After a stroke or nerve injury, some people can close their hand but not open it. Weight and muscle tone keep the wrist dropped and the fingers curled. A therapist has to open the hand slowly, many times a day. We need a powered hand and wrist orthosis that does this work.

The buyer is a clinic's orthotic workshop. It fits each unit to one patient, from a scan of the limb, and services it. The patient for this unit uses it on the left hand, indoors and dry, in supervised sessions. The therapist starts and stops the exercises on the unit itself. The wrist, the fingers and the thumb each need their own exercise; the four fingers may move together. The wearer's other hand must be able to stop everything at once, and nothing may move again until someone confirms it. The unit must not run while it charges.

The limb is given. The wrist is 60 x 44 mm and the forearm 79 x 88 mm at 168 mm behind it. The palm is 84 mm across the knuckles. Index and middle finger are 21 mm thick at the middle joint, the ring finger 19 and the little finger 17.

| Target | Value |
|---|---|
| Yearly number, each to another scan | 20 |
| Mass on the arm | 650 g at most |
| Hand to be lifted | palm 0.35 kg, each digit 0.05 kg, stiffness included |
| Wrist lift | 25° at least |
| Opening of each finger, both joints together | 65° at least, ending within 10° of straight |
| Thumb lift at its root | 50° at least |
| Full stroke at the fastest setting | 10 s or longer |
| Pull on any one digit, even if it is caught | 10 N at most |
| Drive power off after the controls hang | within 5 s |
| Session without mains | 1 h |
| Press on the controls | 20 N |
| Rigid parts behind the wrist joint | 270 mm at most, to free the elbow |

The designer's answer:

**What a clenched hand asks for**

The hand closes by itself, so the drive only has to open it. That allows pulling elements, which weigh little and need no hinges of their own: the wearer's joints are the pivots.

The wrist is the heaviest axis. The palm gives 0.35 kg x 9.81 x 40 mm = 0.14 N m. Four half-bent fingers at about 138 mm give 0.27 N m, and the thumb 0.05 N m. With the pieces worn on the hand this is about 0.5 N m.

**Where the motors go**

One choice is a servo for each digit on the back of the hand. Five of them at 22 g add 0.04 N m at the wrist, whose drive turns out to have almost nothing to spare. Rigid linkages along each finger would need pivots in line with every joint of every patient.

I put three servos on the forearm, just behind the wrist, and pull with stainless rope of 0.6 mm. One servo draws all four fingers, one the thumb, one the wrist. They lie across the arm like shingles: the wrist servo sits 11.5 mm over the finger servo, which leaves 1.5 mm between cases 10 mm thick.

Sheathed cables would keep their length while the wrist moves. Five of them bent over the wrist would add friction and stiffness there, so the ropes cross it bare. The price is that lifting the wrist slackens the finger ropes, by an estimated 22 mm at most. Wrist and digits are therefore exercised in turn.

**Three axes, one servo type**

The servo is a slim bought unit, 30 x 10 x 28 mm, with steel gears and ball bearings. It stalls at 0.49 N m. I take 0.15 N m as what it bears without a rest; that is an estimate.

- Wrist: 120° of horn draws 26 mm of rope and lifts the hand 120 x 0.24 = 29°. The mean lever at the wrist is 26 / 0.51 rad = 51 mm, so the rope carries about 10 N. On the horn's 20 mm eye that would ask 0.20 N m. On an inner eye at 15 mm it asks 0.15 N m at full lever, and an estimated 0.14 N m on the true one.
- Fingers: the ropes pass about 25 mm over the knuckles. Four straight fingers ask 0.15 N m / 25 mm = 6 N together, or 0.12 N m on a 20 mm horn.
- Thumb: under 0.05 N m on the same horn.

The given masses include the hand's stiffness. If muscle tone asks for more, the computer rests the servo between strokes.

**Ropes that must not saw or overload**

The digits' ropes slide over the hand plate, so each of their guides is lined with PTFE tube, 2 mm outside and 1 mm inside. There are nine: four in a cross bar, four in the knuckle posts, one for the thumb. Both ends are flared to a 6 mm radius, which holds the tube and keeps the rope from a sharp edge. On the thimbles the ropes don't slide, so plain printed bores do.

If one finger is caught, it can take the whole pull of the finger servo: 0.49 N m / 20 mm = 25 N, and more near the ends of the stroke. Each digit's rope therefore ends in a brass clamp on its thimble. The clamp's screw presses a polyurethane plug on the rope and is set against a spring balance, so that the rope slips at 8 N. That is 0.2 N m at the knuckle. Wire snap links hook the ropes to the horns. All three open at 30 N, and they unhook the hand's pieces from the forearm.

**Shells from a scan**

A closed sleeve can't be pulled over a stiff, clenched hand. Separate shells are laid on and strapped: an upper plate, a trough under the forearm, a hand plate and a palm pad. Twenty different limbs a year rule out mould tools. Heat-formed splint sheet follows a limb well, but can't carry the screen box, bosses and rope guides. All twelve printed pieces are PA12, built from powder. The limb shells are 3 mm thick and stand 2 mm off the skin, on pads of 2 mm orthopaedic felt.

The wrist rope can pull 30 N on the eye above the guide bar. At the eye's root that gives 30 x 4 / (10 x 5² / 6) = 2.9 MPa, which PA12 bears easily: printed, it breaks at about 45 MPa. The servos screw by three lugs each to a separate cradle, so the long upper plate stays free of their steep seats.

**Controls, supply and stop**

A single-board computer with a 3.5 inch touchscreen sits in a box on the rear cuff, over the forearm and clear of the elbow. A microcontroller under the trough makes the servo pulses. Between computer and screen lies a power board.

The pack is a 7.4 V, 1.6 Ah lithium pouch. Three stalled servos take 3 x 1.2 = 3.6 A, within their 5 A fuse. With about 1 A for the boards that makes 4.6 A, within the pack's 6 A. A red rocker breaks the servo current directly. A latch then keeps it off until someone confirms on the screen. Each servo also has a comparator that trips at 0.6 A, half of stall, without any program. The main switch is a changeover: off, it joins the pack to the charging socket alone.

Between two bands alone the pouch would lie open, where a knock can reach its foil, and pierced foil can burn on the arm. So the holder has side walls, its rear band reaches to the end of the foil, and a glass-fibre plate of 0.8 mm is bonded to the pack's outer face before it slides in. The pack can still swell into the foam under it, by an estimated 1 mm. Plate and walls add 7 g.

**Leads**

The thumb and finger servo leads and the pulse lead run in slit corrugated conduit of 6.6 mm, each snapped into a printed clip. The wrist servo has a sheathed lead. A 0.5 m USB lead joins the computer to the microcontroller.

**Putting it together, and on**

The upper plate takes its inserts first, then the cradle and the servos. The battery holder follows with its switches already wired. The computer slides in from the rear. Standoffs and power board go on top, and the screen snaps under four barbs. The microcontroller is screwed under its trough on 2 mm spacers. On the patient come the forearm shells, the hand plate and palm pad, the thimbles, and then the ropes. The digits' are set to length at their clamps, the wrist's under its screw. Then the leads are plugged in and the conduits closed. The pack slides out rearward past a latch.

**Against the brief**

- Twenty a year: met; no piece needs a mould tool. The fit on the limb is to be tried.
- Mass: not shown yet. The estimate is 557 to 592 g, and its upper end leaves only 58 g; the finished unit has to be weighed with its leads.
- Wrist lift with the given hand: to be tested. The rope's stroke gives 29°, but at nearly the whole continuous rating with the fingers half bent. At the top the hand plate clears the cradle by an estimated 0.9 mm.
- Fingers: met on mean ratios. The index opens least, 95 x 0.78 = 74°. The middle finger ends furthest from straight, by about 6°.
- Thumb: met, 75 x 0.76 = 57°.
- Stroke: met. The fastest setting, 1.8 mm/s on a 20 mm horn, is 5.2°/s, so the shortest stroke, the thumb's 75°, takes 14 s.
- Pull on a digit: to be tested. The clamp is set to 8 N, but its plug may drift.
- Hang: designed for 3 s; to be tested.
- Start, stop, restart and charging: provided for by the touchscreen, the rocker, the latch and the changeover switch; the latch is to be tested.
- One hour: the pack holds 11.8 Wh and the boards take about 7 W, which leaves over 4 W for the servos. To be tested.
- 20 N on the screen: met. On one ledge of 14 x 1.6 mm it is 0.9 MPa. A press at a front corner also pulls on the barbs opposite, with about 3 N. For the two rockers it isn't shown: the bending of the 1.8 mm walls that carry them has to be worked out.
- Elbow: met, 240 mm to the end of the USB plug. The lead loops further back and must be laid beside the elbow.

The weak spots stay open. Only the hand's weight holds the wrist down, against about 10 N on the finger ropes. So the unit is worked palm down, and stiffer fingers lift the wrist instead of opening. The given fingers ask for about 6 N, stiffness included; stiffer ones would need a strap or stop that holds the wrist down. The wrist's link lets go at 30 N, like the digits': 30 N x 51 mm = 1.5 N m, at three times the rope's working pull. One that opened at 80 N would let about 4 N m reach the joint, too much for a weak wrist. The therapist has to confirm that this wrist bears the 1.5 N m. The servos' bearings and the wrist rope's tail screw still have to be tested at those 30 N. The microcontroller hangs bare under the arm, where a knock can reach it. It needs a cover before release, which isn't in the model yet.

design.py (build123d, millimetres) builds the pieces and their assembly, and ends with product, the parts list, where each made piece names the folder of its shop programs. Its other words: bodies: what moves as one, the first standing still; joins: how the copies of a body hold; joints: a tree, each at 0 in the pose drawn; couples: gears, screws, belts and cables; cables: drawn only; order: each copy with the way it comes from, and how far; show: about six seconds of the product at work; stands: false if it is held, hung or bolted down; mounted: what a wall, door or bench holds; yearly: how many are made in a year; spec: the ratings, loads, sizes and flows of such a product; drives: what moves each axis; tools: tool points with their payload. Part 1 of 3:

FILE: design.py
import math
from functools import cache

from build123d import *


# ---------------------------------------------------------------- the limb that it is fitted to
WRIST_HEIGHT = 86.8  # the wrist's centre above the floor; the limb's sizes start there
ARM = Pos(0, 0, WRIST_HEIGHT)
HAND = Rot(0, 0, -8) * Rot(-5, 0, 0)
# Sections of the scanned limb: x, y0, y1, z0, z1, fullness (2 is an ellipse)
FOREARM_ROWS = [(-206, -45, 35, -64, 38, 2.5), (-168, -45, 34, -56, 32, 2.3), (-130, -42, 32, -48, 26, 2.2), (-92, -39, 31, -40, 27, 2.2),
                (-58, -36, 30, -32, 26, 2.2), (-28, -33, 30, -26, 24, 2.2), (0, -30, 30, -22, 22, 2)]
PALM_ROWS = [(0, -31, 31, -23, 23, 2.1), (17, -33, 37, -23, 22, 2.5), (35, -34, 43, -23, 22, 2.9), (52, -36, 46, -22, 22, 3),
             (69, -37, 47, -18, 21, 3), (86, -37, 47, -13, 19, 3)]
PALM_ENDS = (9, 71)
THENAR_ROOT, THENAR_R = (12, -19, -7), 17  # the ball of the thumb
SOCKET_GAP = 0.3
# Knuckle, its half width and half height, spread, bend, roll, first segment's length, bend of the middle joint, thimble
DIGITS = {
    "Index": ((74, -25, 3.5), 11.5, 15, -11, 19, 0, 42, 17, "Large"),
    "Middle": ((77, -1.5, 6), 11.5, 14.5, -8, 26, -20, 50, 20, "Large"),
    "Ring": ((75, 20, 4), 9.5, 15, -7, 27, -8, 44, 15, "Medium"),
    "Little": ((69, 38.5, 3), 8.5, 11.5, -4, 14, -3, 28, 21, "Small"),
    "Thumb": ((37, -34, -15), 12.5, 12.5, -17, 30, 64, 31, -5, "Thumb"),
}
FINGERS = ("Index", "Middle", "Ring", "Little")
ROD_D, ROD_LENGTH, ROD_FLARE = 25, 165, (62, 48)
ROD = Pos(FOREARM_ROWS[0][0], -14, 9) * Rot(0, -93, 0)

# ---------------------------------------------------------------- shells, liners and straps
LINER = 2  # orthopaedic felt between skin and shell
WALL, PRINT_PLAY = 3, 0.5
SHELL = LINER + WALL
STRAP_T, STRAP_GAP, STRAP_RAMP, STRAP_SEAM = 1.5, 0.2, 6, 10
SLOT_W, SLOT_PLAY = 3, 2
CUFF_FRONT, WRIST_CUFF = -127, (-51, -8)
CUFF_SIDE = [(-200, 70), (-185, -24), (-146, -24), (CUFF_FRONT, -12), (CUFF_FRONT, 8), (-58, 8), (-49, -3), (-14, -3), (WRIST_CUFF[1], 26), (WRIST_CUFF[1], 70)]
SPINE_Y, SPINE_W = -4, 26
BRIDGE_X, BRIDGE_TOP, BRIDGE_PIER, BRIDGE_PANEL = (-106, -68), 39, 4, 1  # a panel is sunk in its top, between two cross ribs
RIB_W, RIB_TOPS = 11, (37, 34)  # the spine's rib behind the bridge leaves the memory card's way free
BOX = Pos(-170, -18, 67.5) * Rot(15, 12, 0)  # the middle of the screen's face
BOX_W, BOX_WALL, BOX_RIM, BOX_FLOOR, BOX_FRONT, BOX_BACK = 60.4, 1.8, -2, -27.5, 43, -22
BOX_SIDE = [(-44, BOX_RIM), (-40, -30), (BOX_BACK, -30), (BOX_BACK + 2, -58), (47, -58), (46.5, -30), (BOX_FRONT + BOX_WALL, BOX_RIM)]
BOX_INSIDE = BOX_W - 2 * BOX_WALL
BLEND_R, BLEND_TOP, BLEND_W = 15, -28, 5.5  # where the near wall flows into the cuff
PORT_WINDOW, CARD_SLOT = (2.5, 60.5), (14, 2.6)  # from the computer's front edge
CARD_SCALLOP, CARD_FLARE, CARD_WEB = (16, 9), 2.5, 0.9  # room for the fingertips that pinch the card
PORT_WAY = (2.9, 1, 8.5)  # groove for the computer's side sockets as it slides in: depth, from and to over its board
# The screen's board lies on three ledges, under four barbs below the rim: middle on the wall, the way inward, length
SCREEN_LEDGES = [(-33, -BOX_INSIDE / 2, 90, 14), (-33, BOX_INSIDE / 2, -90, 14), (BOX_FRONT, 0, 180, 34)]
SCREEN_BARBS = [(-33, -BOX_INSIDE / 2, 90, 8), (-33, BOX_INSIDE / 2, -90, 8), (20, -BOX_INSIDE / 2, 90, 8), (BOX_FRONT, 12, 180, 6)]
LEDGE, BARB, BARB_PLAY = 2, 1.1, 0.15
MEGA = Pos(-117, -13, -55.5) * Rot(-19, -14, 0)  # the middle of the microcontroller board's solder side
TROUGH_SIDE = [(-66, -9), (-62, 28), (-20, 26), (0, 37), (65, 30), (65, -9)]  # from that board
TROUGH_TILT = 6  # its far edge stands higher
POST_D, POST_TIP_D, POST_H = 11, 7, 28
POST_RIBS, POST_RIB_R, POST_RIB_Z = [(43, 24), (55, 19)], (4.5, 1.5), 4.5  # the near posts run on up the side as ribs: lean and length, radii, start
SPACER_D, SPACER_L = 5, 2  # between post and board: the headers' solder joints, 3.6 from the screws, stand clear of both
# Strap: the plane of its slots (the long run lies below it), width, rise over the spine, the bars' heights under the slots, the length of its closure,
# and how far from each slot it lies on a second shell (thumb side first)
STRAPS = {
    "Rear strap": (Pos(-172, 0, -18), 18, 0, (5, 6.5), 40, (10.5, 26)),
    "Middle strap": (Pos(-79, -3, -20) * Rot(-13, -9, 0) * Rot(0, 180, 0), 20, 5.6, (7.5, 9), 30, None),
    "Wrist strap": (Pos(-31, 0, 2), 25, 0, (5.5, 6), 35, None),
    "Hand strap": (Pos(62, 5, -3) * Rot(0, 0, 7), 12, 0, (8, 9.5), 32, (32, 19)),
}
# Liner: its frame (z points away from the skin), its extent along and across
LINERS = {
    "Cuff liner": (Pos(-157, -5, 0), 52, 60),
    "Wrist liner": (Pos(-30, -2, 0), 32, 46),
    "Trough liner": (MEGA * Pos(10, 0, 35) * Rot(180, 0, 0), 100, 36),
    "Hand liner": (Pos(41, 9, 0), 56, 50),
    "Palm liner": (Pos(61, 12, 0) * Rot(180, 0, 0), 18, 40),
}

# ---------------------------------------------------------------- hand plate, palm pad and thimbles
HAND_FRONT = [(74, -11), (74, 6), (84, 20), (84, 40), (10, 40)]
HAND_SIDES = {1: [(10, -19), (25, -19), (31, -2), (44, -3), (54, -11), (79, -11), *HAND_FRONT[1:]], -1: [(10, -11), *HAND_FRONT]}  # thumb side
HAND_PLAN = [(0, -70), (80, -70), (76, -30), (80, -5), (79, 20), (69, 60), (0, 60)]
HAND_SLOT, HAND_SLOT_SIZE = Pos(23, -30, 17) * Rot(48, 0, 0) * Rot(0, 0, -31), (20, 2)  # it lets the thumb's wing give
BAR_X, BAR_T, BAR_W, BAR_TOP = 28.5, 5, 51, 42
BAR_HOLE_Z, BAR_PITCH = 37, 14.5
EYE_Y, EYE_W, EYE_TOP, EYE_HOLE_Z = 2, 10, 49, 46
TAIL_HOLE = Pos(BAR_X, -5, 29.5)  # the wrist rope's tail comes through the bar's foot to its clamp screw
TAIL_SEAT, TAIL_BOSS_D = Pos(39.5, -17, 27.4) * Rot(7, 0, 0), 8
SPARE_SEAT = Pos(45, 24, 28.4) * Rot(-6, 0, 0)  # a second screw and washer, which hold the end of a tail that is left long
POSTS = {"Index": (75, -31, 29), "Middle": (77, -8, 32.5), "Ring": (76, 14, 31), "Little": (73, 35, 28)}  # where the rope leaves
POST_L, POST_T, POST_FOOT, POST_OVER = 12, 6.5, 10, 4.5
THUMB_GUIDE = Pos(24, -50, -6) * Rot(0, 0, -4) * Rot(0, 28, 0) * Rot(85, 0, 0)
GUIDE_L = 14
THUMB_MID_SWING, THUMB_ROOM = 12, [(0, 13.3, 14), (36, 13.3, 31)]  # along the thumb, half width, half height
ROPE_D, GUIDE_D, LOOP_PITCH = 0.6, 1.6, 4
# Black PTFE tube lines each guide of the hand plate. Both its ends are flared into trumpets of the seat, which hold it and bend the rope no tighter than FLARE_R
BUSH_D, BUSH_BORE, BUSH_PLAY, FLARE_R = 2, 1, 0.05, 6
BUSH_SIZES = {"Bar": (BAR_T + 1, 30, 25), "Post": (POST_L, 23, 35), "Thumb": (GUIDE_L, 40, 40)}  # length, and the turn that the rear and the front trumpet take
# Each bore aims between the ways in which its rope comes and goes: spread and fall of the bar's, and the tilt of the others in their blocks
BAR_AIMS = {"Index": (-20, 14), "Middle": (-3, 10), "Ring": (19, 12), "Little": (31, 14)}
POST_AIM, THUMB_AIM = 10, -10
PAD_X, PAD_Y, KEEPER_Y = (50, 76), (-12, 36), (-7, 3)  # palm pad and the keeper for its strap
THIMBLES = {"Large": (10, 8.4, 36), "Medium": (9, 7.4, 34), "Small": (8, 6.8, 34), "Thumb": (10.5, 9.5, 34)}  # bore radius at ring and cap, cap's place
THIMBLE_WALL, RING_X, RAIL_W, BAND_L = 1.8, (3, 13), 7.5, 6
PULP_FLAT, SKIN_SQUEEZE = 0.8, 0.6  # each thimble is so much tighter than its finger
LUG_HOLE, ANCHOR_HOLE, RAIL_TOP = 4.5, 4, 2.5  # above the ring's bore
CRIMP_L, CLAMP_W, CLAMP_Z, SET_SCREW_L = 7, 3.2, (RAIL_TOP - ANCHOR_HOLE, 3.1), 2  # crimps, and the screw clamps that set each digit's rope
CLAMP_BACK, CLAMP_RIB, CLAMP_PLAY = 9, 1.2, 0.2  # its middle behind the anchor; two ribs keep it from turning with the key
CLAMP_STOP = (1.5, 0.8)  # the shoulder behind it, which takes the rope's pull: its length, and its height over the rope
# Each clamp grips its rope through a springy plug, and its screw is set against a spring balance so that the rope slips at SLIP_N
GRIP_D, GRIP_FREE, GRIP_FITTED, SLIP_N = 1.5, 1.5, 1.2, 8
# The wire snap links that hook the ropes to the horns: wire, length from the eye, and the newtons at which each opens
LINKS, LINK_W = {"wrist": (0.6, 13, 30), **dict.fromkeys(("finger", "thumb"), (0.6, 8, 30))}, 4.8
THUMB_CRIMP = 2.5  # where it begins along the rope
SPARE_CRIMPS, SPARE_TOP = [Pos(3, 6) * Rot(0, 0, 45), Pos(28, 6) * Rot(0, 0, -45)], (15, 11.5)  # the wrist rope's spare length, for a longer hand
SLEEVES = {"finger": (2, 18, 5), "wrist": (2, 14, 3.4)}  # shrink sleeve over the crimps: from and to along the rope, diameter

# ---------------------------------------------------------------- servos, 30 x 10 x 28 with three lugs
SERVO_L, SERVO_T, SERVO_H, SERVO_AXIS = 30, 10, 28, -9
LUG_T, LUG_W = 1.5, 6.4
SERVO_LUGS = [(-18.5, -3.7), (18.5, -3.7), (0, -31.4)]
SERVO_LEAD_Z, CASE_SCREWS = -21, [(x, y) for x in (-12.8, 12.8) for y in (-2.8, 2.8)]
SPLINE_D, SPLINE_TEETH, SPLINE_TOP = 5, 25, 4
HORN_R, HORN_Z, HORN_ARM_T = 20, (0.8, 5.3), 3
HORN_EYES = {"wrist": 15, "finger": HORN_R, "thumb": HORN_R}  # the wrist hangs in the inner eye, which keeps its servo under its rating
EYE_D, EYE_CHAMFER, EYE_Z = 1.5, 0.5, HORN_Z[1] - HORN_ARM_T / 2
SERVO_X = -26
SHINGLE = (11.5, -10.5)  # the wrist servo lies so far over and behind the finger servo
FINGER_SERVO = Pos(SERVO_X, -6.5, 43.5) * Rot(68, 0, 0)
SERVOS = {"wrist": FINGER_SERVO * Pos(0, *SHINGLE), "finger": FINGER_SERVO, "thumb": Pos(SERVO_X, -43.5, 21) * Rot(138, 0, 0)}
HORN_ANGLES = {"wrist": 13, "finger": 74, "thumb": 70}
CRADLE_W, CRADLE_FOOT, CRADLE_BOSS_D, CHEEK_T, POCKET_TOP = 37, 9, 8.5, 3, 4.5
CRADLE_SCREWS, CRADLE_BOSS_TOP, CRADLE_FLOOR = [(SERVO_X - 11, -15), (SERVO_X + 11, -15)], 32, 3

# ---------------------------------------------------------------- boards and cell
PI_L, PI_W, PI_T = 85, 56, 1.5  # Raspberry Pi 4, from its corner at the power socket
HAT_L, HAT_T, STANDOFF = 65, 1.6, 11  # power board, and the spacers under it
HEADER_BASE, HEADER_H, SCREEN_SOCKET = 2.5, 8.5, 13.5  # 2.54 mm headers: a pin strip's base, its pins and a socket strip, and the screen's tall socket
SCREEN_BOARD_Z, PANEL_T, PANEL_INSET = -5.6, 4, 0.9
SCREEN_TAIL = ((39.5, 41.6), (-22, 2), (-0.4, 0))  # the touch panel's flat lead
PI_Z = -23.7  # its sockets clear the screen's board, and its pins go 5.4 into the screen's socket
PI = BOX * Pos(PI_L / 2, PI_W / 2, PI_Z) * Rot(0, 0, 180)
HAT_BACK = PI * Pos(0, 0, PI_T + STANDOFF + HAT_T)
HAT = HAT_BACK * Pos(HAT_L, 0, 0) * Rot(0, 180, 0)  # its parts face the computer
PI_HOLES, PI_HOLE_D = [(x, y) for x in (3.5, 61.5) for y in (3.5, 52.5)], 2.7  # the HAT standard's 58 x 49
GPIO, PITCH, PIN, POE_PINS = (32.5, 52.5), 2.54, 0.64, (61.5, 46.4)
HAT_GPIO = (HAT_L - GPIO[0] - 7 * PITCH, GPIO[1])  # the screen takes pins 1 to 26, the power board 29 to 40
HAT_NOTCHES = [((24.4, 58.2), (49.3, PI_W)), ((62, HAT_L), (9, 47))]  # round the screen's socket and its front ledge
HAT_CORNER, NOTCH_R = 3, 1
USB_STACKS, USB_MOUTH, USB_PORTS, POWER_PORT = (9, 27), 87, (4.3, 12.4), (11.2, -1.2)
# Plugs (JST PH, JST SH, Molex Pico-Lock 2.0, Amass XT30): ways, pitch, socket's width, depth and height, pins behind the mouth (0 if none go through a board)
PLUGS = {"Servo": (3, 2, 7.9, 7.6, 4.8, 6.25), "Signal": (4, 1, 6, 4.25, 2.9, 0), "Supply": (4, 2, 12, 7.6, 2, 0), "Battery": (2, 5, 10.2, 12.4, 5.2, 0)}
PIN_HOLES = {"Servo": 0.75, "Header": 1, "Wire": 1.15}
SOCKETS = {"signal": ("Signal", 10.7, 0.8), "thumb": ("Servo", 19.2, 0), "finger": ("Servo", 28.2, 0), "wrist": ("Servo", 37.2, 0),
           "supply": ("Supply", 50, 0.8)}  # kind, and the middle of its mouth on the board
FEED_HOLES = [(31, 43.6), (31, 39)]  # plus and minus of the computer's 5 V lead
PLUG_OUT = {"Servo": 3, "Signal": 3, "Supply": 3, "Battery": 6}  # how far each stands out of its socket
MEGA_L, MEGA_W, MEGA_T = 101.6, 53.3, 1.6  # Arduino Mega 2560, from its corner at the power jack
MEGA_FACE = MEGA * Rot(180, 0, 0) * Pos(-MEGA_L / 2, -MEGA_W / 2, MEGA_T)
MEGA_HOLES = [(13.97, 2.54), (15.24, 50.8), (90.17, 50.8), (96.52, 2.54)]
MEGA_STRIPS = [(54.61, 50.8), (77.47, 50.8), (36.83, 2.54), (59.69, 2.54), (82.55, 2.54)]
MEGA_PULSE_STRIP, MEGA_END_STRIP, MEGA_USB_Y, MEGA_JACK_Y = (30.23, 50.8), (95.25, 29.21), 38.1, 7.6
SOLDER_JOINT = (0.9, 0.35, 1.5)  # a header's pin on the solder side: radius at foot and tip, and height
JUMPER_L, ANGLED_GRIP = 7, 8
USB_A, USB_C = ((12, 4.5, 10), (15, 7.5, 17), 0.2), ((8.3, 2.5, 6.9), (11.5, 6, 17), 1)
HOLDER = Pos(-157, 34.5, 18) * Rot(-65, 0, 0)
CELL_X, CELL_W, CELL_T, CELL_CAP, CELL_LEDGE = (-44, 28), 50, 8, 6, 2
HOLDER_FLOOR, HOLDER_WALL, HOLDER_BANDS = 2.5, 1.8, ((-38, -24), (22, 29))  # the rear band begins where the foil does
BAND_ROOF, BAND_LEAD_IN = 2.6, (3, 1, 0.6)  # the lead-in's length, and its rise at the roof and the sides
COVER_T = 0.8  # the hard plate on the pack's outer face, which is let into the bands' roofs
CUSHION_SIDE, CUSHION_FREE, CUSHION_FITTED = 30, 3, 2  # foam that presses the pack against the bands with 9 N and lets it swell
HOLDER_W, CELL_TOP = CELL_W + 2 * (PRINT_PLAY + HOLDER_WALL), HOLDER_FLOOR + CUSHION_FITTED + CELL_T
CELL = HOLDER * Pos(0, 0, HOLDER_FLOOR + CUSHION_FITTED)
LATCH_ROOT, LATCH_Y, LATCH_W, LATCH_SLIT, LATCH_BARB, LATCH_RAMP = -14, 17, 10, 1.2, 1.5, 6  # a tongue of the floor that hooks behind the pack
HOLDER_SCREWS = [(-10, -14), (11, -14)]
# The switches' housing in front of the pack: the stop rocker on its top, the main switch and the charging socket in its lid
HOUSING_X = (HOLDER_BANDS[1][1], 55)
HOUSING = [(HOLDER_W / 2, 0), (HOLDER_W / 2, 18), (17 - HOLDER_W / 2, 30), (-HOLDER_W / 2, 13), (-HOLDER_W / 2, 0)]
LID = HOLDER * Plane.YZ.offset(HOUSING_X[1]).location
LID_SCREWS, LID_BOSS_D, LID_LIP = [(-22.5, 4.8), (22.5, 14.2)], 7, (1.2, 1.5)
WIRE_HOLE, WIRE_HOLE_D = (35.5, 7), 4
# Rockers: the cut-out, rim's height, body's depth, tabs' width, length and places
SWITCHES = {"Stop": ((19.2, 13), 2, 12.5, 4.8, 7.5, (0, 7)), "Main": ((13.5, 8.5), 1.5, 10.5, 2.8, 6, (-5, 0, 5))}
SWITCH_TILT = 10
SWITCH_SEATS = {"Stop": HOLDER * Pos(sum(HOUSING_X) / 2, 8.5 - HOLDER_W / 2, 21.5) * Rot(45, 0, 0) * Rot(0, 0, 180), "Main": LID * Pos(11.5, 8, HOLDER_WALL)}
JACK = LID * Pos(0.5, 18.5, HOLDER_WALL)  # 3.5 x 1.35 barrel socket with an M8 x 0.75 neck
JACK_NECK, JACK_FLATS, JACK_L, JACK_DEEP, JACK_TAGS = 8, 7.3, 12, 7.5, (-2.6, 0, 2.6)
BATTERY_SOCKET = HOLDER * Pos(HOLDER_BANDS[1][0] + 1, 3, CELL_TOP + BAND_ROOF) * Rot(0, 0, -90)
CONDUIT_D, CONDUIT_GROOVE, CONDUIT_BORE, CONDUIT_PITCH, LEAD_D = 6.6, 5.5, 4, 2.6, 2.4
CONDUITS = {"finger": (10, 175), "thumb": (10, 220), "signal": (31, 295)}  # from and to along their leads
CLIPS = {"finger": (1, (0, -2, -1), 12), "thumb": (8, (0, 0, -1), 16), "signal": (61, (0, -1, 1), 16)}  # groove, way and length of the stalk
CLIP_WALL, CLIP_L, CLIP_BARB = 2, 4, 0.5
TAPE = [2.4] * 6 + [2.6, 3.7, 3.8, 3.7]  # radii, every 3 mm
INSERT_L, WASHER_T = 4, 0.5

LOW, HIGH = (Align.CENTER, Align.CENTER, Align.MIN), (Align.CENTER, Align.CENTER, Align.MAX)
FAR = 120  # beyond any piece
ALL = (-FAR, FAR)


# ---------------------------------------------------------------- helpers
def spot(frame, *point):
    return (frame * Pos(*point)).position


def heading(frame, *way):
    return (spot(frame, *way) - frame.position).normalized()


def about(middle, width):
    return middle - width / 2, middle + width / 2


def block(x, y, z, mode=Mode.ADD):
    """A box between these limits, in the part that is being built."""
    with Locations((x[0], y[0], z[0])):
        Box(x[1] - x[0], y[1] - y[0], z[1] - z[0], align=Align.MIN, mode=mode)


def outline(points, radius):
    """A polygon with round corners."""
    with BuildSketch() as shape:
        Polygon(*points, align=None)
        fillet(shape.vertices(), radius)
    return shape.sketch


def section(x, y0, y1, z0, z1, n, grow, rise):
    """One section of the limb, grown by an offset, and by a further rise at its top."""
    y, z, half, edges = (y0 + y1) / 2, (z0 + z1) / 2, (y1 - y0) / 2 + grow, []
    turns = [k * math.pi / 10 for k in range(11)]
    full = [(abs(math.cos(t)) ** n + abs(math.sin(t)) ** n) ** (-1 / n) for t in turns]
    for high in ((z1 - z0) / 2 + grow + rise, -(z1 - z0) / 2 - grow):
        points = [Vector(x, y + half * r * math.cos(t), z + high * r * math.sin(t)) for t, r in zip(turns, full)]
        edges.append(Edge.make_spline(points, [Vector(0, 0, high), Vector(0, 0, -high)], parameters=turns, scale=False))
    return Wire(edges)


def limb(rows, grow=0, rise=0):
    return Solid.make_loft([section(*row, grow, rise) for row in rows])


@cache
def arm_skin(grow=0, rise=0):
    return limb(FOREARM_ROWS, grow, rise)


@cache
def hand_skin(grow=0, rise=0):
    return limb(PALM_ROWS, grow, rise)


def capsule(r0, r1, length):
    """Two balls on x and the cone that touches both."""
    lean = math.asin((r0 - r1) / length)
    a, b = (r0 * math.sin(lean), r0 * math.cos(lean)), (length + r1 * math.sin(lean), r1 * math.cos(lean))
    with BuildPart() as part:
        with BuildSketch():
            with BuildLine():
                RadiusArc((-r0, 0), a, r0)
                Line(a, b)
                RadiusArc(b, (length + r1, 0), r1)
                Line((length + r1, 0), (-r0, 0))
            make_face()
        revolve(axis=Axis.X)
    return part.part


def finger_end(size, grow=0):
    """The two end segments of a digit; their pulp is flat, which keeps a thimble from turning."""
    ring, cap, place = THIMBLES[size]
    length = place + BAND_L - 2
    with BuildPart() as end:
        add(capsule(ring + grow, cap + grow, length))
        with Locations(Pos(0, 0, PULP_FLAT - ring - grow) * Rot(0, -math.degrees(math.atan2(ring - cap, length)), 0)):
            block(ALL, ALL, (-FAR, 0), Mode.SUBTRACT)
    return end.part


def barrel(half_width, radius):
    """The ball of a joint that turns about y."""
    with BuildPart() as part:
        with BuildSketch():
            Ellipse(radius, half_width)
            split(bisect_by=Plane.YZ)
        revolve(axis=Axis.Y)
    return part.part


def thenar(grow=0):
    knuckle, _, radius = DIGITS["Thumb"][:3]
    way = Vector(knuckle) - Vector(THENAR_ROOT)
    return Plane(THENAR_ROOT, x_dir=way, z_dir=way.cross(Vector(0, 0, 1))) * capsule(THENAR_R + grow, radius + 1 + grow, way.length)


def knuckle_frame(name):
    """The first segment of a digit in the hand; it bends about its y."""
    knuckle, _, _, spread, bend, roll = DIGITS[name][:6]
    return Pos(knuckle) * Rot(0, 0, spread) * Rot(0, bend, 0) * Rot(roll if name == "Thumb" else 0, 0, 0)


def tip_frame(name):
    """The end segment of a digit, and its thimble, in the hand."""
    roll, length, bend = DIGITS[name][5:8]
    return knuckle_frame(name) * Pos(length, 0, 0) * Rot(0 if name == "Thumb" else roll, bend, 0)


def clamp_frame(name):
    ring, _, place = THIMBLES[DIGITS[name][8]]
    return tip_frame(name) * Pos(place - CLAMP_BACK, 0, ring + ANCHOR_HOLE)


def bar_hole(name):
    return Vector(BAR_X, (FINGERS.index(name) - 1.5) * BAR_PITCH, BAR_HOLE_Z)


def post_frame(name):
    """The middle of a knuckle post, near its bore; x lies along the post."""
    way = Vector(POSTS[name]) - bar_hole(name)
    return Pos(POSTS[name]) * Rot(0, 0, math.degrees(math.atan2(way.Y, way.X)) / 2) * Rot(0, 12, 0) * Pos(-POST_L / 2, 0, 0)


def aimed(mouth, spread, fall, length):
    """The middle of a bore that ends in this mouth."""
    return mouth * Rot(0, 0, spread) * Rot(0, fall, 0) * Pos(-length / 2, 0, 0)


def horn_frame(name):
    return SERVOS[name] * Pos(SERVO_AXIS, 0, 0) * Rot(0, 0, HORN_ANGLES[name])


def eye_frame(name):
    return horn_frame(name) * Pos(HORN_EYES[name], 0, EYE_Z)


def first_guide(name):
    """Where the ropes of a horn meet the hand plate."""
    return spot(HAND, *{"wrist": (BAR_X - BAR_T / 2, EYE_Y + LOOP_PITCH / 2, EYE_HOLE_Z), "finger": (BAR_X, 0, BAR_HOLE_Z), "thumb": spot(bushed_guides("Thumb")[0][0], bush_throat("Thumb")[0], 0, 0)}[name])


def link_frame(name):
    """The snap link in a horn's eye; x points to its nose, z is the horn's axis."""
    eye, axis = eye_frame(name).position, heading(SERVOS[name], 0, 0, 1)
    way = first_guide(name) - eye
    return Plane(eye, x_dir=way - axis * way.dot(axis), z_dir=axis).location


def rope_frame(name):
    """The link's nose; x lies along the rope."""
    nose, axis = spot(link_frame(name), LINKS[name][1], 0, 0), heading(SERVOS[name], 0, 0, 1)
    way = (first_guide(name) - nose).normalized()
    return Plane(nose, x_dir=way, z_dir=axis - way * axis.dot(way)).location


def lug_seats(name):
    """Where a servo's lugs lie on the cradle; z points along their screws."""
    return [SERVOS[name] * Pos(x, -LUG_T / 2, z) * Rot(-90, 0, 0) for x, z in SERVO_LUGS]


def mega_seats():
    """Where the microcontroller's spacers stand on its posts; z points along their screws."""
    return [MEGA_FACE * Pos(x, y, -MEGA_T - SPACER_L) for x, y in MEGA_HOLES]


def socket_frame(name):
    """The mouth of a socket on the power board; it faces -y."""
    return HAT * Pos(*SOCKETS[name][1:], HAT_T)


def bushed_guides(name):
    """The middle and kind of each bush that a digit's rope slides through on the hand plate."""
    if name == "Thumb":
        return [(aimed(THUMB_GUIDE * Pos(GUIDE_L / 2, 0, 0), 0, THUMB_AIM, GUIDE_L), "Thumb")]
    through_bar = BAR_T / math.prod(math.cos(math.radians(angle)) for angle in BAR_AIMS[name])
    return [(aimed(Pos(bar_hole(name)) * Pos(BAR_T / 2, 0, 0), *BAR_AIMS[name], through_bar), "Bar"),
            (aimed(post_frame(name) * Pos(POST_L / 2, 0, 0), 0, POST_AIM, POST_L), "Post")]


def bush_throat(kind):
    """From and to, along a bush, where it is straight."""
    length, rear, front = BUSH_SIZES[kind]
    return FLARE_R * math.sin(math.radians(rear)) - length / 2, length / 2 - FLARE_R * math.sin(math.radians(front))


def trumpets(kind, depth):
    """The line along a bush at this depth under its bore's face."""
    (start, end), (_, rear, front) = bush_throat(kind), BUSH_SIZES[kind]
    centre, radius = BUSH_BORE / 2 + FLARE_R, FLARE_R - depth
    with BuildLine() as line:
        CenterArc((start, centre), radius, 270 - rear, rear)
        Line((start, centre - radius), (end, centre - radius))
        CenterArc((end, centre), radius, 270, front)
    return line.wire()


def bush_seat(kind):
    """It backs the tube from mouth to mouth, and runs out in two slight cones."""
    wall, run_out = trumpets(kind, (BUSH_D - BUSH_BORE) / 2 + BUSH_PLAY), 2.5
    rear, front = wall @ 0, wall @ 1
    with BuildPart() as seat:
        with BuildSketch():
            with BuildLine():
                add(wall)
                Polyline(front, front + (run_out, 0.4), (front.X + run_out, 0), (rear.X - run_out, 0), rear + (-run_out, 0.4), rear)
            make_face()
        revolve(axis=Axis.X)
    return seat.part


def thimble_bores(size):
    ring, _, place = THIMBLES[size]
    anchor = [(Pos(place + BAND_L / 2, y, ring + ANCHOR_HOLE), BAND_L) for y in about(0, LOOP_PITCH)]
    return [(Pos(sum(RING_X) / 2, 0, ring + LUG_HOLE), RING_X[1] - RING_X[0]), *anchor]


def guide_bore(frame, length, d=GUIDE_D):
    """A rope's bore along x, centred on the frame, with flared mouths."""
    with Locations(frame * Rot(0, 90, 0)):
        Cylinder(d / 2, length + 2, mode=Mode.SUBTRACT)
        with Locations(Pos(0, 0, length / 2 - 0.5), Rot(180, 0, 0) * Pos(0, 0, length / 2 - 0.5)):
            Cone(d / 2, d / 2 + 0.6, 1, align=LOW, mode=Mode.SUBTRACT)


def insert_holes(seats, thread):
    """Holes for heat-set inserts, with room for the screw's tip and a lead-in."""
    with Locations(*seats):
        Cylinder((thread + 1) / 2, INSERT_L + 1.2, align=HIGH, mode=Mode.SUBTRACT)
        Cone((thread + 1) / 2, (thread + 1) / 2 + 0.3, 0.3, align=HIGH, mode=Mode.SUBTRACT)


def strap_slots(name):
    frame, width = STRAPS[name][:2]
    with Locations(frame):
        block(about(0, width + SLOT_PLAY), ALL, (0, SLOT_W), Mode.SUBTRACT)


def switch_hole(name, frame):
    """A rocker's cut-out, in the piece that has this frame."""
    length, width = SWITCHES[name][0]
    with Locations(frame.inverse() * SWITCH_SEATS[name]):
        Box(length + 0.3, width + 0.2, 2 * (HOLDER_WALL + 0.5), mode=Mode.SUBTRACT)


def housing_section(inset=0):
    with BuildSketch() as shape:
        Polygon(*HOUSING, align=None)
        if inset:
            offset(amount=-inset, kind=Kind.INTERSECTION)
        fillet(shape.vertices(), max(1.5 - inset, 0.5))
    return shape.sketch


def conduit_clip(lead):
    """An open ring that snaps into one groove of a conduit, on a stalk"""
    groove, toward, stalk = CLIPS[lead]
    path, toward = lead_path(lead), Vector(toward)
    share = (CONDUITS[lead][0] + (groove + 0.5) * CONDUIT_PITCH) / path.length
    way, narrow, flare = path % share, CONDUIT_GROOVE / 2 - CLIP_BARB, (CONDUIT_D - CONDUIT_GROOVE) * CLIP_L / (2 * CONDUIT_PITCH)
    with BuildPart() as clip:
        with BuildSketch():
            Circle(CONDUIT_D / 2 + CLIP_WALL)
            Rectangle(stalk, CONDUIT_D + CLIP_WALL, align=(Align.MIN, Align.CENTER))
        extrude(amount=CLIP_L / 2, both=True)
        with BuildSketch(Plane.YZ):  # the mouth follows the corrugation, and squeezes it by the barb
            Polygon((-narrow, 0), (narrow, 0), (narrow + flare, CLIP_L / 2), (-narrow - flare, CLIP_L / 2), align=None)
            mirror(about=Plane.XZ)
        extrude(amount=CONDUIT_D, dir=(-1, 0, 0), mode=Mode.SUBTRACT)
        with Locations(Rot(0, 0, 0), Rot(180, 0, 0)):
            Cone(CONDUIT_GROOVE / 2 + 0.1, CONDUIT_D / 2 + 0.6, CLIP_L / 2, align=LOW, mode=Mode.SUBTRACT)
    return Plane(path @ share, x_dir=toward - way * toward.dot(way), z_dir=way) * clip.part


def pins(ways, rows, z, mode=Mode.ADD):
    """Square pins of a 2.54 mm header, or their holes."""
    with GridLocations(PITCH, PITCH, ways, rows):
        block(about(0, PIN), about(0, PIN), z, mode)


# ---------------------------------------------------------------- printed pieces
def make_upper_plate():
    """Rear cuff with the screen box, spine with the strap's bridge, and wrist cuff."""
    inside, sides = about(0, BOX_INSIDE), about(SPINE_Y, SPINE_W - 1)
    way_depth, way_low, way_high = PORT_WAY
    with BuildPart() as box:
        with BuildSketch(Plane.XZ):
            Polygon(*BOX_SIDE, align=None)
        extrude(amount=BOX_W / 2, both=True)
        fillet(box.edges().filter_by(lambda e: e.center().X > BOX_FRONT and abs(e.center().Y) > 1), 1)
        with BuildSketch(Plane.YZ.offset(BOX_BACK + 1)):
            with Locations((-BOX_W / 2, BLEND_TOP)):
                Rectangle(BLEND_W, BLEND_R, align=Align.MAX)
                with Locations((-BLEND_R, 0)):
                    Circle(BLEND_R, mode=Mode.SUBTRACT)
        extrude(amount=BOX_FRONT - BOX_BACK)
        block((BOX_BACK + 4, BOX_FRONT), inside, ALL, Mode.SUBTRACT)
        for flare in (0, CARD_FLARE):
            with BuildSketch(Plane.YZ.offset(BOX_FRONT + CARD_WEB + flare)):
                with Locations((0, PI_Z)):
                    RectangleRounded(CARD_SCALLOP[0] + 2 * flare, CARD_SCALLOP[1] + 2 * flare, 3 + flare)
        loft(mode=Mode.SUBTRACT)
    with BuildPart() as bridge:
        block(BRIDGE_X, sides, (20, BRIDGE_TOP))
        fillet(bridge.faces().sort_by(Axis.Z)[-1].edges().filter_by(Axis.Y), 2)
        block((BRIDGE_X[0] + BRIDGE_PIER, BRIDGE_X[1] - BRIDGE_PIER), ALL, (0, BRIDGE_TOP - WALL), Mode.SUBTRACT)
        with BuildSketch(Plane.XZ):
            with Locations((sum(BRIDGE_X) / 2, BRIDGE_TOP - BRIDGE_PANEL)):
                RectangleRounded(BRIDGE_X[1] - BRIDGE_X[0] - 2 * BRIDGE_PIER, 5, 2, align=(Align.CENTER, Align.MIN))
        extrude(amount=FAR, both=True, mode=Mode.SUBTRACT)
    with BuildPart() as plate:
        add(arm_skin(SHELL))
        with BuildSketch(Plane.XZ):
            add(outline(CUFF_SIDE, 6))
        extrude(amount=FAR, both=True, mode=Mode.INTERSECT)
        with BuildSketch():  # the arm lies open on both sides of the spine
            for side in (-1, 1):
                with Locations(((CUFF_FRONT + WRIST_CUFF[0]) / 2, SPINE_Y + side * (SPINE_W + FAR) / 2)):
                    RectangleRounded(WRIST_CUFF[0] - CUFF_FRONT + 1, FAR, 9)
        extrude(amount=FAR, both=True, mode=Mode.SUBTRACT)
        add(bridge.part)
        block((CUFF_FRONT - 10, BRIDGE_X[0] + 1), (sides[1] - RIB_W, sides[1]), (20, RIB_TOPS[0]))
        block((BRIDGE_X[1] - 1, WRIST_CUFF[0] + 2), sides, (20, RIB_TOPS[1]))
        add(BOX * box.part)
        with Locations(BOX):
            block((-FAR, BOX_FRONT), inside, (BOX_FLOOR, 0), Mode.SUBTRACT)
        board_top = SCREEN_BOARD_Z + HAT_T + BARB_PLAY
        for places, reach, face, root in ((SCREEN_LEDGES, LEDGE, SCREEN_BOARD_Z, SCREEN_BOARD_Z - 2 * LEDGE), (SCREEN_BARBS, BARB, board_top, BOX_RIM)):
            for x, y, turn, length in places:
                with BuildSketch(Plane(BOX * Pos(x, y) * Rot(0, 0, turn) * Plane.XZ.location)):
                    Polygon((-1, face), (reach, face), (reach, 0.75 * face + 0.25 * root), (0, root), (-1, root), align=None)
                extrude(amount=length / 2, both=True)
        with Locations(PI):
            with Locations(*PI_HOLES[:2]):
                Cylinder(3.4, 12, align=HIGH)
            with Locations(PI_HOLES[0]):
                Cylinder(3.4, 26, align=HIGH)
            with Locations(*PI_HOLES[2:]):
                Cylinder(3.4, 26, align=HIGH)
            block((-21, 2), about(PI_W / 2, CARD_SLOT[0]), (-CARD_SLOT[1], 0.2), Mode.SUBTRACT)
            block((PORT_WINDOW[1] - 1, PI_L - 2), (-way_depth - 1.4, -1), (way_low - 1.4, way_high + 1.4))
            block((PORT_WINDOW[1] - 2, FAR), (-way_depth, -0.2), (way_low, way_high), Mode.SUBTRACT)
            block(PORT_WINDOW, (-10, -0.2), (-0.5, 30), Mode.SUBTRACT)
        with Locations(HOLDER):  # flat and pad for the battery holder
            block((HOLDER_BANDS[0][0] - 1, 0), about(0, CELL_W + 6), (-0.3, 3), Mode.SUBTRACT)
            block((HOLDER_SCREWS[0][0] - 6, HOLDER_SCREWS[1][0] + 6), about(HOLDER_SCREWS[0][1], 12), (-14, 0))
        with Locations(*[(x, y, CRADLE_BOSS_TOP) for x, y in CRADLE_SCREWS]):
            Cone(CRADLE_BOSS_D / 2, CRADLE_BOSS_D / 2 - 0.5, 0.5, align=HIGH)
            with Locations((0, 0, -0.5)):
                Cylinder(CRADLE_BOSS_D / 2, 12, align=HIGH)
        add([conduit_clip("finger"), conduit_clip("thumb")])
        add(arm_skin(LINER), mode=Mode.SUBTRACT)
        insert_holes([PI * Pos(p) for p in PI_HOLES], 2.5)
        insert_holes([HOLDER * Pos(p) for p in HOLDER_SCREWS] + [Pos(x, y, CRADLE_BOSS_TOP) for x, y in CRADLE_SCREWS], 3)
        strap_slots("Rear strap")
        strap_slots("Wrist strap")
    return plate.part


def make_servo_cradle():
    """A saddle on the wrist cuff with three seats, where the servos bear on their lugs alone; two bosses of the cuff locate it."""
    thumb, finger, wrist, seat = SERVOS["thumb"], SERVOS["finger"], SERVOS["wrist"], -SERVO_T / 2 - PRINT_PLAY
    corners = [spot(thumb, 0, seat, 0), spot(thumb, 0, seat, -29), spot(finger, 0, seat, 0), spot(finger, 0, seat, -36),
               spot(wrist, 0, seat, -36 - SHINGLE[1]), spot(wrist, 0, seat, -35.5)]
    side, foot, (lug_x, lug_z) = SERVO_L / 2 + PRINT_PLAY, -SERVO_H - PRINT_PLAY, SERVO_LUGS[1]
    with BuildPart() as pocket:  # round the wrist's servo; the thick front wall braces the post that takes the rope's pull
        block((-CRADLE_W / 2, lug_x + LUG_W / 2), (-19, POCKET_TOP), (foot - CHEEK_T, lug_z - LUG_W / 2 - PRINT_PLAY))
        fillet(pocket.edges().filter_by(lambda e: e.center().Y > -19), 1.5)
        block((-side, side), ALL, (foot, 0), Mode.SUBTRACT)
        block((-FAR, 0), ALL, (-14, 0), Mode.SUBTRACT)
        block((-FAR, 0), (-2.5, FAR), about(SERVO_LEAD_Z, 5), Mode.SUBTRACT)
        block(about(0, LUG_W + 2), ALL, ALL, Mode.SUBTRACT)
        block((lug_x - 2.5, lug_x + 2.5), (-19, -LUG_T), (lug_z - LUG_W, lug_z))
    with BuildPart() as cradle:
        with BuildSketch(Plane.YZ.offset(SERVO_X)):
            Polygon(*[(p.Y, p.Z) for p in corners], (35, CRADLE_FOOT), (-38, CRADLE_FOOT), align=None)
        extrude(amount=CRADLE_W / 2, both=True)
        add(wrist * pocket.part)
        with Locations(thumb):  # cheeks beside the thumb's servo
            for x in about(0, CRADLE_W - CHEEK_T):
                block(about(x, CHEEK_T), (-8, -2), (foot, -14))
        for name, deep in (("thumb", 9), ("finger", 9), ("wrist", 20)):
            with Locations(*lug_seats(name)[:2]):
                Cylinder(LUG_W / 2, deep, align=HIGH)
            with Locations(lug_seats(name)[2]):
                Cylinder(LUG_W / 2, 10, align=HIGH)
        add(arm_skin(SHELL + 0.3), mode=Mode.SUBTRACT)
        with Locations(*[(x, y, CRADLE_BOSS_TOP) for x, y in CRADLE_SCREWS]):
            Cylinder(CRADLE_BOSS_D / 2 + PRINT_PLAY, 12, align=HIGH, mode=Mode.SUBTRACT)
            Cylinder(1.7, 20, mode=Mode.SUBTRACT)
            with Locations((0, 0, CRADLE_FLOOR)):
                Cylinder(3.2, 20, align=LOW, mode=Mode.SUBTRACT)
        insert_holes([s for name in SERVOS for s in lug_seats(name)], 2)
    return cradle.part


def make_battery_holder():
    """A floor with side walls, two bands and a latch, and the switches' housing in front of them."""
    wide, hook, barb = HOLDER_W - 2 * HOLDER_WALL, CELL_X[0], HOLDER_FLOOR + CUSHION_FITTED + LATCH_BARB
    ceiling = CELL_TOP + COVER_T
    lead, roof, sides = BAND_LEAD_IN
    _, _, socket_w, socket_l, socket_h, _ = PLUGS["Battery"]
    lid_seats = [HOLDER.inverse() * LID * Pos(p) for p in LID_SCREWS]
    with BuildPart() as holder:
        block((HOLDER_BANDS[0][0], HOLDER_BANDS[1][1]), about(0, HOLDER_W), (0, CELL_TOP + BAND_ROOF))
        fillet(holder.edges().filter_by(Axis.X), 1.5)
        block((HOLDER_BANDS[0][1], HOLDER_BANDS[1][0]), ALL, (ceiling, FAR), Mode.SUBTRACT)
        block((-FAR, HOUSING_X[0]), about(0, wide), (HOLDER_FLOOR, ceiling), Mode.SUBTRACT)
        for start, _ in HOLDER_BANDS:
            for x, grow in ((start, 1), (start + lead, 0)):
                with BuildSketch(Plane.YZ.offset(x)):
                    with Locations((0, HOLDER_FLOOR)):
                        Rectangle(wide + 2 * sides * grow, ceiling - HOLDER_FLOOR + roof * grow, align=(Align.CENTER, Align.MIN))
            loft(mode=Mode.SUBTRACT)
        for y in about(LATCH_Y, LATCH_W + LATCH_SLIT):
            block((-FAR, LATCH_ROOT), about(y, LATCH_SLIT), (0, HOLDER_FLOOR), Mode.SUBTRACT)
        with BuildSketch(Plane.XZ.offset(-LATCH_Y)):
            Polygon((hook - LATCH_RAMP, 0), (LATCH_ROOT, 0), (LATCH_ROOT, HOLDER_FLOOR), (hook, HOLDER_FLOOR), (hook, barb), (hook - 1, barb),
                    (hook - LATCH_RAMP, HOLDER_FLOOR), align=None)
        extrude(amount=LATCH_W / 2, both=True)
        with Locations(*[(x, y, HOLDER_FLOOR - 0.2) for x, y in HOLDER_SCREWS]):
            Cylinder(1.7, 10, mode=Mode.SUBTRACT)
            Cone(1.5, 3.36, 1.86, align=HIGH, mode=Mode.SUBTRACT)
            Cylinder(3.36, 1, align=LOW, mode=Mode.SUBTRACT)
        extrude(Plane.YZ.offset(HOUSING_X[0]) * housing_section(), HOUSING_X[1] - HOUSING_X[0], dir=(1, 0, 0))
        add(HOLDER.inverse() * conduit_clip("signal"))
        extrude(Plane.YZ.offset(HOUSING_X[0] + HOLDER_WALL) * housing_section(HOLDER_WALL), FAR, dir=(1, 0, 0), mode=Mode.SUBTRACT)
        with Locations(*lid_seats):
            Cylinder(LID_BOSS_D / 2, INSERT_L + 3, align=HIGH)
        insert_holes(lid_seats, 2.5)
        switch_hole("Stop", HOLDER)
        with Locations(HOLDER.inverse() * BATTERY_SOCKET):
            block(about(0, socket_w + 0.3), (0, socket_l), (0, socket_h + 0.2), Mode.SUBTRACT)
        with Locations(Pos(WIRE_HOLE[0], (HOLDER_WALL - HOLDER_W) / 2, WIRE_HOLE[1]) * Rot(0, 0, 90)):
            guide_bore(Pos(), HOLDER_WALL, WIRE_HOLE_D)
    return holder.part


def make_switch_lid():
    """It carries the main switch and the charging socket; a lip locates it in the housing"""
    lip, depth = LID_LIP
    jack = (LID.inverse() * JACK).position
    with BuildPart() as lid:
        extrude(housing_section(), HOLDER_WALL, dir=(0, 0, 1))
        chamfer(lid.faces().sort_by(Axis.Z)[-1].edges(), 0.5)
        with BuildSketch():
            add(housing_section(HOLDER_WALL + 0.3))
            add(housing_section(HOLDER_WALL + 0.3 + lip), mode=Mode.SUBTRACT)
            with Locations(*LID_SCREWS):
                Rectangle(LID_BOSS_D + 3, LID_BOSS_D + 5, mode=Mode.SUBTRACT)
            with Locations((jack.X, jack.Y)):
                Rectangle(15, 15, align=(Align.CENTER, Align.MIN), mode=Mode.SUBTRACT)
        extrude(amount=-depth)
        with BuildSketch():
            with Locations((jack.X, jack.Y)):
                Circle(JACK_NECK / 2 + 0.15)
                Rectangle(FAR, JACK_FLATS + 0.3, mode=Mode.INTERSECT)
            with Locations(*LID_SCREWS):
                Circle(1.45)
        extrude(amount=HOLDER_WALL, mode=Mode.SUBTRACT)
        switch_hole("Main", LID)
    return lid.part


def make_lower_plate():
    """A trough under the forearm, with four posts for the microcontroller."""
    seats = [MEGA.inverse() * s for s in mega_seats()]
    with BuildPart() as plate:
        add(MEGA.inverse() * arm_skin(SHELL))
        with BuildSketch(Plane.XZ.rotated((TROUGH_TILT, 0, 0))):
            add(outline(TROUGH_SIDE, 6))
        extrude(amount=FAR, both=True, mode=Mode.INTERSECT)
        with Locations(*seats):
            Cone(POST_D / 2, POST_TIP_D / 2, 3, align=HIGH)
            with Locations((0, 0, -3)):
                Cylinder(POST_D / 2, POST_H - 3, align=HIGH)
        for seat, (lean, length) in zip(seats[1:3], POST_RIBS):
            with Locations(Pos(seat.position) * Pos(0, 0, POST_RIB_Z) * Rot(lean, 0, 0)):
                Cone(*POST_RIB_R, length, align=LOW)
        add(MEGA.inverse() * arm_skin(LINER), mode=Mode.SUBTRACT)
        insert_holes(seats, 2.5)
        with Locations(MEGA.inverse()):
            strap_slots("Middle strap")
    return plate.part


def make_hand_plate():
    """The shell on the back of the hand and round the thumb's root, with all the rope guides."""
    with BuildPart() as sides:
        for way, corners in HAND_SIDES.items():
            with BuildSketch(Plane.XZ):
                add(outline(corners, 5))
            extrude(amount=FAR, dir=(0, -way, 0))
    with BuildPart() as plate:
        add(hand_skin(SHELL))
        add(thenar(SHELL))
        add(sides.part, mode=Mode.INTERSECT)
        with BuildSketch():
            add(outline(HAND_PLAN, 20))
        extrude(amount=FAR, both=True, mode=Mode.INTERSECT)
        with BuildSketch(Plane.YZ.offset(BAR_X)):  # guide bar, with the eye for the wrist rope
            with Locations((0, BAR_TOP)):
                RectangleRounded(BAR_W, 30, 2, align=(Align.CENTER, Align.MAX))
            with Locations((EYE_Y, EYE_TOP)):
                RectangleRounded(EYE_W, 12, 2, align=(Align.CENTER, Align.MAX))
        extrude(amount=BAR_T / 2, both=True)
        with BuildSketch(*[Plane(post_frame(name) * Plane.YZ.location) for name in FINGERS]):  # knuckle posts
            add(outline([(POST_T / 2, POST_OVER), (-POST_T / 2, POST_OVER), (-POST_FOOT / 2, POST_OVER - 20), (POST_FOOT / 2, POST_OVER - 20)], 2.5))
        extrude(amount=POST_L / 2, both=True)
        with BuildSketch(Plane(THUMB_GUIDE * Plane.YZ.location)):
            add(outline([(-4, 3.5), (-6, -18), (16, -18), (3.5, 3.5)], 2))
        extrude(amount=GUIDE_L / 2, both=True)
        with Locations(TAIL_SEAT, SPARE_SEAT):
            Cylinder(TAIL_BOSS_D / 2, INSERT_L, align=HIGH)
        with BuildSketch(Plane(HAND_SLOT)):
            SlotOverall(*HAND_SLOT_SIZE)
        extrude(amount=2 * WALL, both=True, mode=Mode.SUBTRACT)
        add(hand_skin(LINER), mode=Mode.SUBTRACT)
        add(thenar(LINER), mode=Mode.SUBTRACT)
        swing = knuckle_frame("Thumb") * Rot(0, -THUMB_MID_SWING, 0)  # room for the thumb to lift
        for x, wide, high in THUMB_ROOM:
            with BuildSketch(Plane(swing * Plane.YZ.offset(x).location)):
                Ellipse(wide, high)
        loft(mode=Mode.SUBTRACT)
        for frame in [TAIL_HOLE] + [Pos(BAR_X, y, EYE_HOLE_Z) for y in about(EYE_Y, LOOP_PITCH)]:
            guide_bore(frame, BAR_T)
        add([frame * bush_seat(kind) for name in DIGITS for frame, kind in bushed_guides(name)], mode=Mode.SUBTRACT)
        insert_holes([TAIL_SEAT, SPARE_SEAT], 2.5)
        strap_slots("Hand strap")
    return plate.part


def make_palm_pad():
    """It carries the palm when the wrist is lifted; the hand strap runs through its keeper"""
    frame, width = STRAPS["Hand strap"][:2]
    middle, over = sum(PAD_Y) / 2, SHELL + 2 * STRAP_GAP + STRAP_T
    with BuildPart() as passage:
        add(hand_skin(over))
        with Locations(frame):
            block(about(0, width + SLOT_PLAY), ALL, ALL, Mode.INTERSECT)
    with BuildPart() as keeper:
        add(hand_skin(over + 1.8))
        block((PAD_X[0] + 1, PAD_X[1] - 1), KEEPER_Y, (-FAR, 0), Mode.INTERSECT)
        add(passage.part, mode=Mode.SUBTRACT)
    with BuildPart() as pad:
        add(hand_skin(SHELL))
        with BuildSketch(Plane.XY.offset(-5)):
            with Locations((sum(PAD_X) / 2, middle)):
                RectangleRounded(PAD_X[1] - PAD_X[0], PAD_Y[1] - PAD_Y[0], 6)
        extrude(amount=-FAR, mode=Mode.INTERSECT)
        add(keeper.part)
        add(hand_skin(LINER), mode=Mode.SUBTRACT)
    return pad.part

def fitted_thimble(size):
    """A ring and a cap that leaves the nail free, on a rail with the rope's guide and anchor."""
    ring, cap, place = THIMBLES[size]
    length, stop, rope = place + BAND_L - 2, place - CLAMP_BACK - CRIMP_L / 2, ring + ANCHOR_HOLE
    with BuildPart() as thimble:
        add(capsule(ring + THIMBLE_WALL, cap + THIMBLE_WALL, length))
        block((-FAR, RING_X[0]), ALL, ALL, Mode.SUBTRACT)
        with BuildSketch():  # the open sides
            for side in (-1, 1):
                with Locations(((RING_X[1] + place) / 2, side * (RAIL_W / 2 + 10))):
                    RectangleRounded(place - RING_X[1], 20, 3)
        extrude(amount=FAR, mode=Mode.SUBTRACT)
        block((RING_X[1], place), ALL, (-FAR, 1), Mode.SUBTRACT)
        with BuildSketch(Plane.XZ):  # the nail's window
            with Locations((place + BAND_L, 0.5 if size == "Thumb" else -2.5)):
                RectangleRounded(20, 20, 3, align=Align.MIN)
        extrude(amount=FAR, both=True, mode=Mode.SUBTRACT)
        with BuildSketch(Plane.YZ.offset(RING_X[0])) as lug:
            Polygon((-5, ring - 2), (5, ring - 2), (2.2, ring + LUG_HOLE + 2.4), (-2.2, ring + LUG_HOLE + 2.4), align=None)
            fillet(lug.vertices().group_by(Axis.Y)[-1], 1.8)
        extrude(amount=RING_X[1] - RING_X[0])
        with BuildSketch(Plane.YZ.offset(RING_X[1])):
            with Locations((0, ring + RAIL_TOP)):
                RectangleRounded(RAIL_W, 6.5, 1, align=(Align.CENTER, Align.MAX))
        extrude(amount=place - RING_X[1])
        for y in about(0, CLAMP_W + 2 * CLAMP_PLAY + CLAMP_RIB):
            block(about(place - CLAMP_BACK, CRIMP_L), about(y, CLAMP_RIB), about(ring + RAIL_TOP, 2 * CLAMP_RIB))
        block((stop - CLAMP_STOP[0], stop), about(0, CLAMP_W + 2 * (CLAMP_PLAY + CLAMP_RIB)), (ring + RAIL_TOP - 1, rope + CLAMP_STOP[1]))
        block((stop - CLAMP_STOP[0], stop), about(0, 2 * ROPE_D), (rope - ROPE_D, FAR), Mode.SUBTRACT)
        with BuildSketch(Plane.YZ.offset(place)):
            with Locations((0, ring + ANCHOR_HOLE + 2)):
                RectangleRounded(8.5, 10, 1.5, align=(Align.CENTER, Align.MAX))
        extrude(amount=BAND_L)
        add(finger_end(size), mode=Mode.SUBTRACT)
        for bore in thimble_bores(size):
            guide_bore(*bore)
    return thimble.part


def make_large_thimble():
    return fitted_thimble("Large")


def make_medium_thimble():
    return fitted_thimble("Medium")


def make_small_thimble():
    return fitted_thimble("Small")


def make_thumb_thimble():
    return fitted_thimble("Thumb")


# ---------------------------------------------------------------- rope bushes
def flared_bush(kind):
    """As it is set: the tube goes in straight, and a hot mandrel flares each end into the seat."""
    inside, outside = trumpets(kind, 0), trumpets(kind, (BUSH_D - BUSH_BORE) / 2)
    with BuildPart() as bush:
        with BuildSketch():
            with BuildLine():
                add([inside, outside])
                Line(inside @ 0, outside @ 0)
                Line(inside @ 1, outside @ 1)
            make_face()
        revolve(axis=Axis.X)
    return bush.part


def make_bar_bush():
    return flared_bush("Bar")


def make_post_bush():
    return flared_bush("Post")


def make_thumb_bush():
    return flared_bush("Thumb")


# ---------------------------------------------------------------- soft pieces
def skin_of(name):
    return hand_skin if name.startswith(("Hand", "Palm")) else arm_skin


def fitted_liner(name):
    """Felt that is steamed and stretched over the limb's model"""
    frame, length, width = LINERS[name]
    with BuildPart() as liner:
        add(frame.inverse() * skin_of(name)(LINER))
        block(about(0, length), about(0, width), (0, FAR), Mode.INTERSECT)
        add(frame.inverse() * skin_of(name)(), mode=Mode.SUBTRACT)
    return liner.part


def make_cuff_liner():
    return fitted_liner("Cuff liner")


def make_wrist_liner():
    return fitted_liner("Wrist liner")


def make_trough_liner():
    return fitted_liner("Trough liner")


def make_hand_liner():
    return fitted_liner("Hand liner")


def make_palm_liner():
    return fitted_liner("Palm liner")


def girth(name, x, grow):
    """The line round the limb under a strap, from its fold on the thumb's side to the other."""
    frame, _, rise = STRAPS[name][:3]
    skin, rays = frame.inverse() * skin_of(name)(grow, rise), [Axis((x, 0, STRAP_T + 0.1), (0, -math.cos(k * math.pi / 24), -math.sin(k * math.pi / 24))) for k in range(25)]
    return Edge.make_spline([max((p for p, _ in skin.find_intersection_points(ray)), key=ray.direction.dot) for ray in rays])


def strap_outlines(name, x):
    """One section of a strap, and of its two eyes; a corner is its distance along the skin and its height over it."""
    bars, closure, second = STRAPS[name][3:]
    skin, shell, over = girth(name, x, 0), girth(name, x, SHELL), SHELL + STRAP_GAP
    length, bars = skin.length, [STRAP_T + bar for bar in bars]

    def ease(s, start, end):
        return (1 - math.cos(math.pi * min(max((s - start) / (end - start), 0), 1))) / 2

    def run(s):
        return over * min(ease(d, max(bar, on - 2 * STRAP_RAMP), on + STRAP_T) for d, bar, on in zip((s, length - s), bars, second)) if second else 0

    def tail(s):
        return run(s) + over + (STRAP_T - over) * min(ease(d, bar, bar + STRAP_RAMP) for d, bar in zip((s, length - s), bars))

    def side(start, end, height, more=0):
        steps = [start + (end - start) * k / 40 for k in range(41)]
        return [skin @ (s / length) + (shell @ (s / length) - skin @ (s / length)) * ((height(s) + more) / SHELL) for s in steps]

    def closed(*sides):
        return Wire([edge for a, b in zip(sides, sides[1:] + sides[:1]) for edge in (Edge.make_spline(a), Edge.make_line(a[-1], b[0]))])

    sewn, free = bars[0] + STRAP_RAMP + STRAP_SEAM, length - bars[1] - STRAP_RAMP - closure
    eyes = [(STRAP_T, bars[0] + 0.8 * STRAP_RAMP), (length - STRAP_T, length - bars[1] - 0.8 * STRAP_RAMP)]
    return [closed(side(0, length, run), side(length, free, tail, STRAP_T), side(free, sewn, run, STRAP_T), side(sewn, 0, tail, STRAP_T)),
            *[closed(side(a, b, run, STRAP_T), side(b, a, tail)) for a, b in eyes]]


def make_strap(name):
    """Hook-and-loop tape: each end comes out through its slot and turns back over the bar. The thumb side's is sewn down, the other closes on the run."""
    width = STRAPS[name][1]
    tape, *eyes = zip(*[strap_outlines(name, x) for x in (-width / 2 - 0.5, 0, width / 2 + 0.5)])
    with BuildPart() as strap:
        add(Solid.make_loft(tape))
        add([Solid.make_loft(eye) for eye in eyes], mode=Mode.SUBTRACT)
        block(about(0, width), ALL, ALL, Mode.INTERSECT)
    return strap.part


# ---------------------------------------------------------------- power board
def socket_pins(kind):
    ways, pitch, _, _, _, behind = PLUGS[kind]
    return [((k - (ways - 1) / 2) * pitch, behind) for k in range(ways) if behind]


def board_outline():
    with BuildSketch() as shape:
        RectangleRounded(HAT_L, PI_W, HAT_CORNER, align=Align.MIN)
        for x, y in HAT_NOTCHES:
            with Locations((x[0], y[0])):
                Rectangle(x[1] - x[0], y[1] - y[0], align=Align.MIN, mode=Mode.SUBTRACT)
        fillet([v for v in shape.vertices() if any(round(v.X, 1) in x and round(v.Y, 1) in y for x, y in HAT_NOTCHES)], NOTCH_R)
    return shape.sketch


def make_power_board():
    holes = [((at + x, y), kind) for kind, at, _ in SOCKETS.values() for x, y in socket_pins(kind)] + [(place, "Wire") for place in FEED_HOLES]
    with BuildPart() as board:
        with BuildSketch():
            add(board_outline())
            with Locations(*PI_HOLES):
                Circle(PI_HOLE_D / 2, mode=Mode.SUBTRACT)
            with Locations(HAT_GPIO), GridLocations(PITCH, PITCH, 6, 2):
                Circle(PIN_HOLES["Header"] / 2, mode=Mode.SUBTRACT)
            for place, kind in holes:
                with Locations(place):
                    Circle(PIN_HOLES[kind] / 2, mode=Mode.SUBTRACT)
        extrude(amount=HAT_T)
    return board.part


def make_battery_cover():
    """A bare blank from the board's maker, as long and wide as the pack's foil."""
    with BuildPart() as cover:
        with BuildSketch():
            with Locations(((CELL_X[0] + CELL_CAP + CELL_X[1]) / 2, 0)):
                RectangleRounded(CELL_X[1] - CELL_X[0] - CELL_CAP, CELL_W, 1)
        extrude(amount=COVER_T)
    return cover.part


def make_board_header():
    with BuildPart() as header:
        Box(6 * PITCH, 2 * PITCH, HEADER_H, align=LOW)
        pins(6, 2, (HEADER_BASE - 0.5, HEADER_H), Mode.SUBTRACT)
        pins(6, 2, (-HAT_T - 1, 0))
    return header.part


def plug_body(kind, y, mode):
    """A plug's section with its key."""
    _, _, wide, _, high, _ = PLUGS[kind]
    block(about(0, wide - 1.2), y, (0.15 * high, 0.8 * high), mode)
    block(about(0, wide / 4), y, (0.8 * high, high), mode)


def make_socket(kind):
    _, _, wide, deep, high, _ = PLUGS[kind]
    with BuildPart() as socket:
        block(about(0, wide), (0, deep), (0, high))
        plug_body(kind, (0, deep / 2), Mode.SUBTRACT)
        for x, y in socket_pins(kind):
            block(about(x, 0.5), about(y, 0.5), (-HAT_T - 1, 0))
    return socket.part


def make_plug(kind):
    with BuildPart() as plug:
        plug_body(kind, (-PLUG_OUT[kind], PLUGS[kind][3] / 2), Mode.ADD)
    return plug.part


# ---------------------------------------------------------------- bought: servo
def spline_teeth():
    return [((SPLINE_D / 2 - 0.3 * (k % 2)) * math.cos(k * math.pi / SPLINE_TEETH), (SPLINE_D / 2 - 0.3 * (k % 2)) * math.sin(k * math.pi / SPLINE_TEETH))
            for k in range(2 * SPLINE_TEETH)]
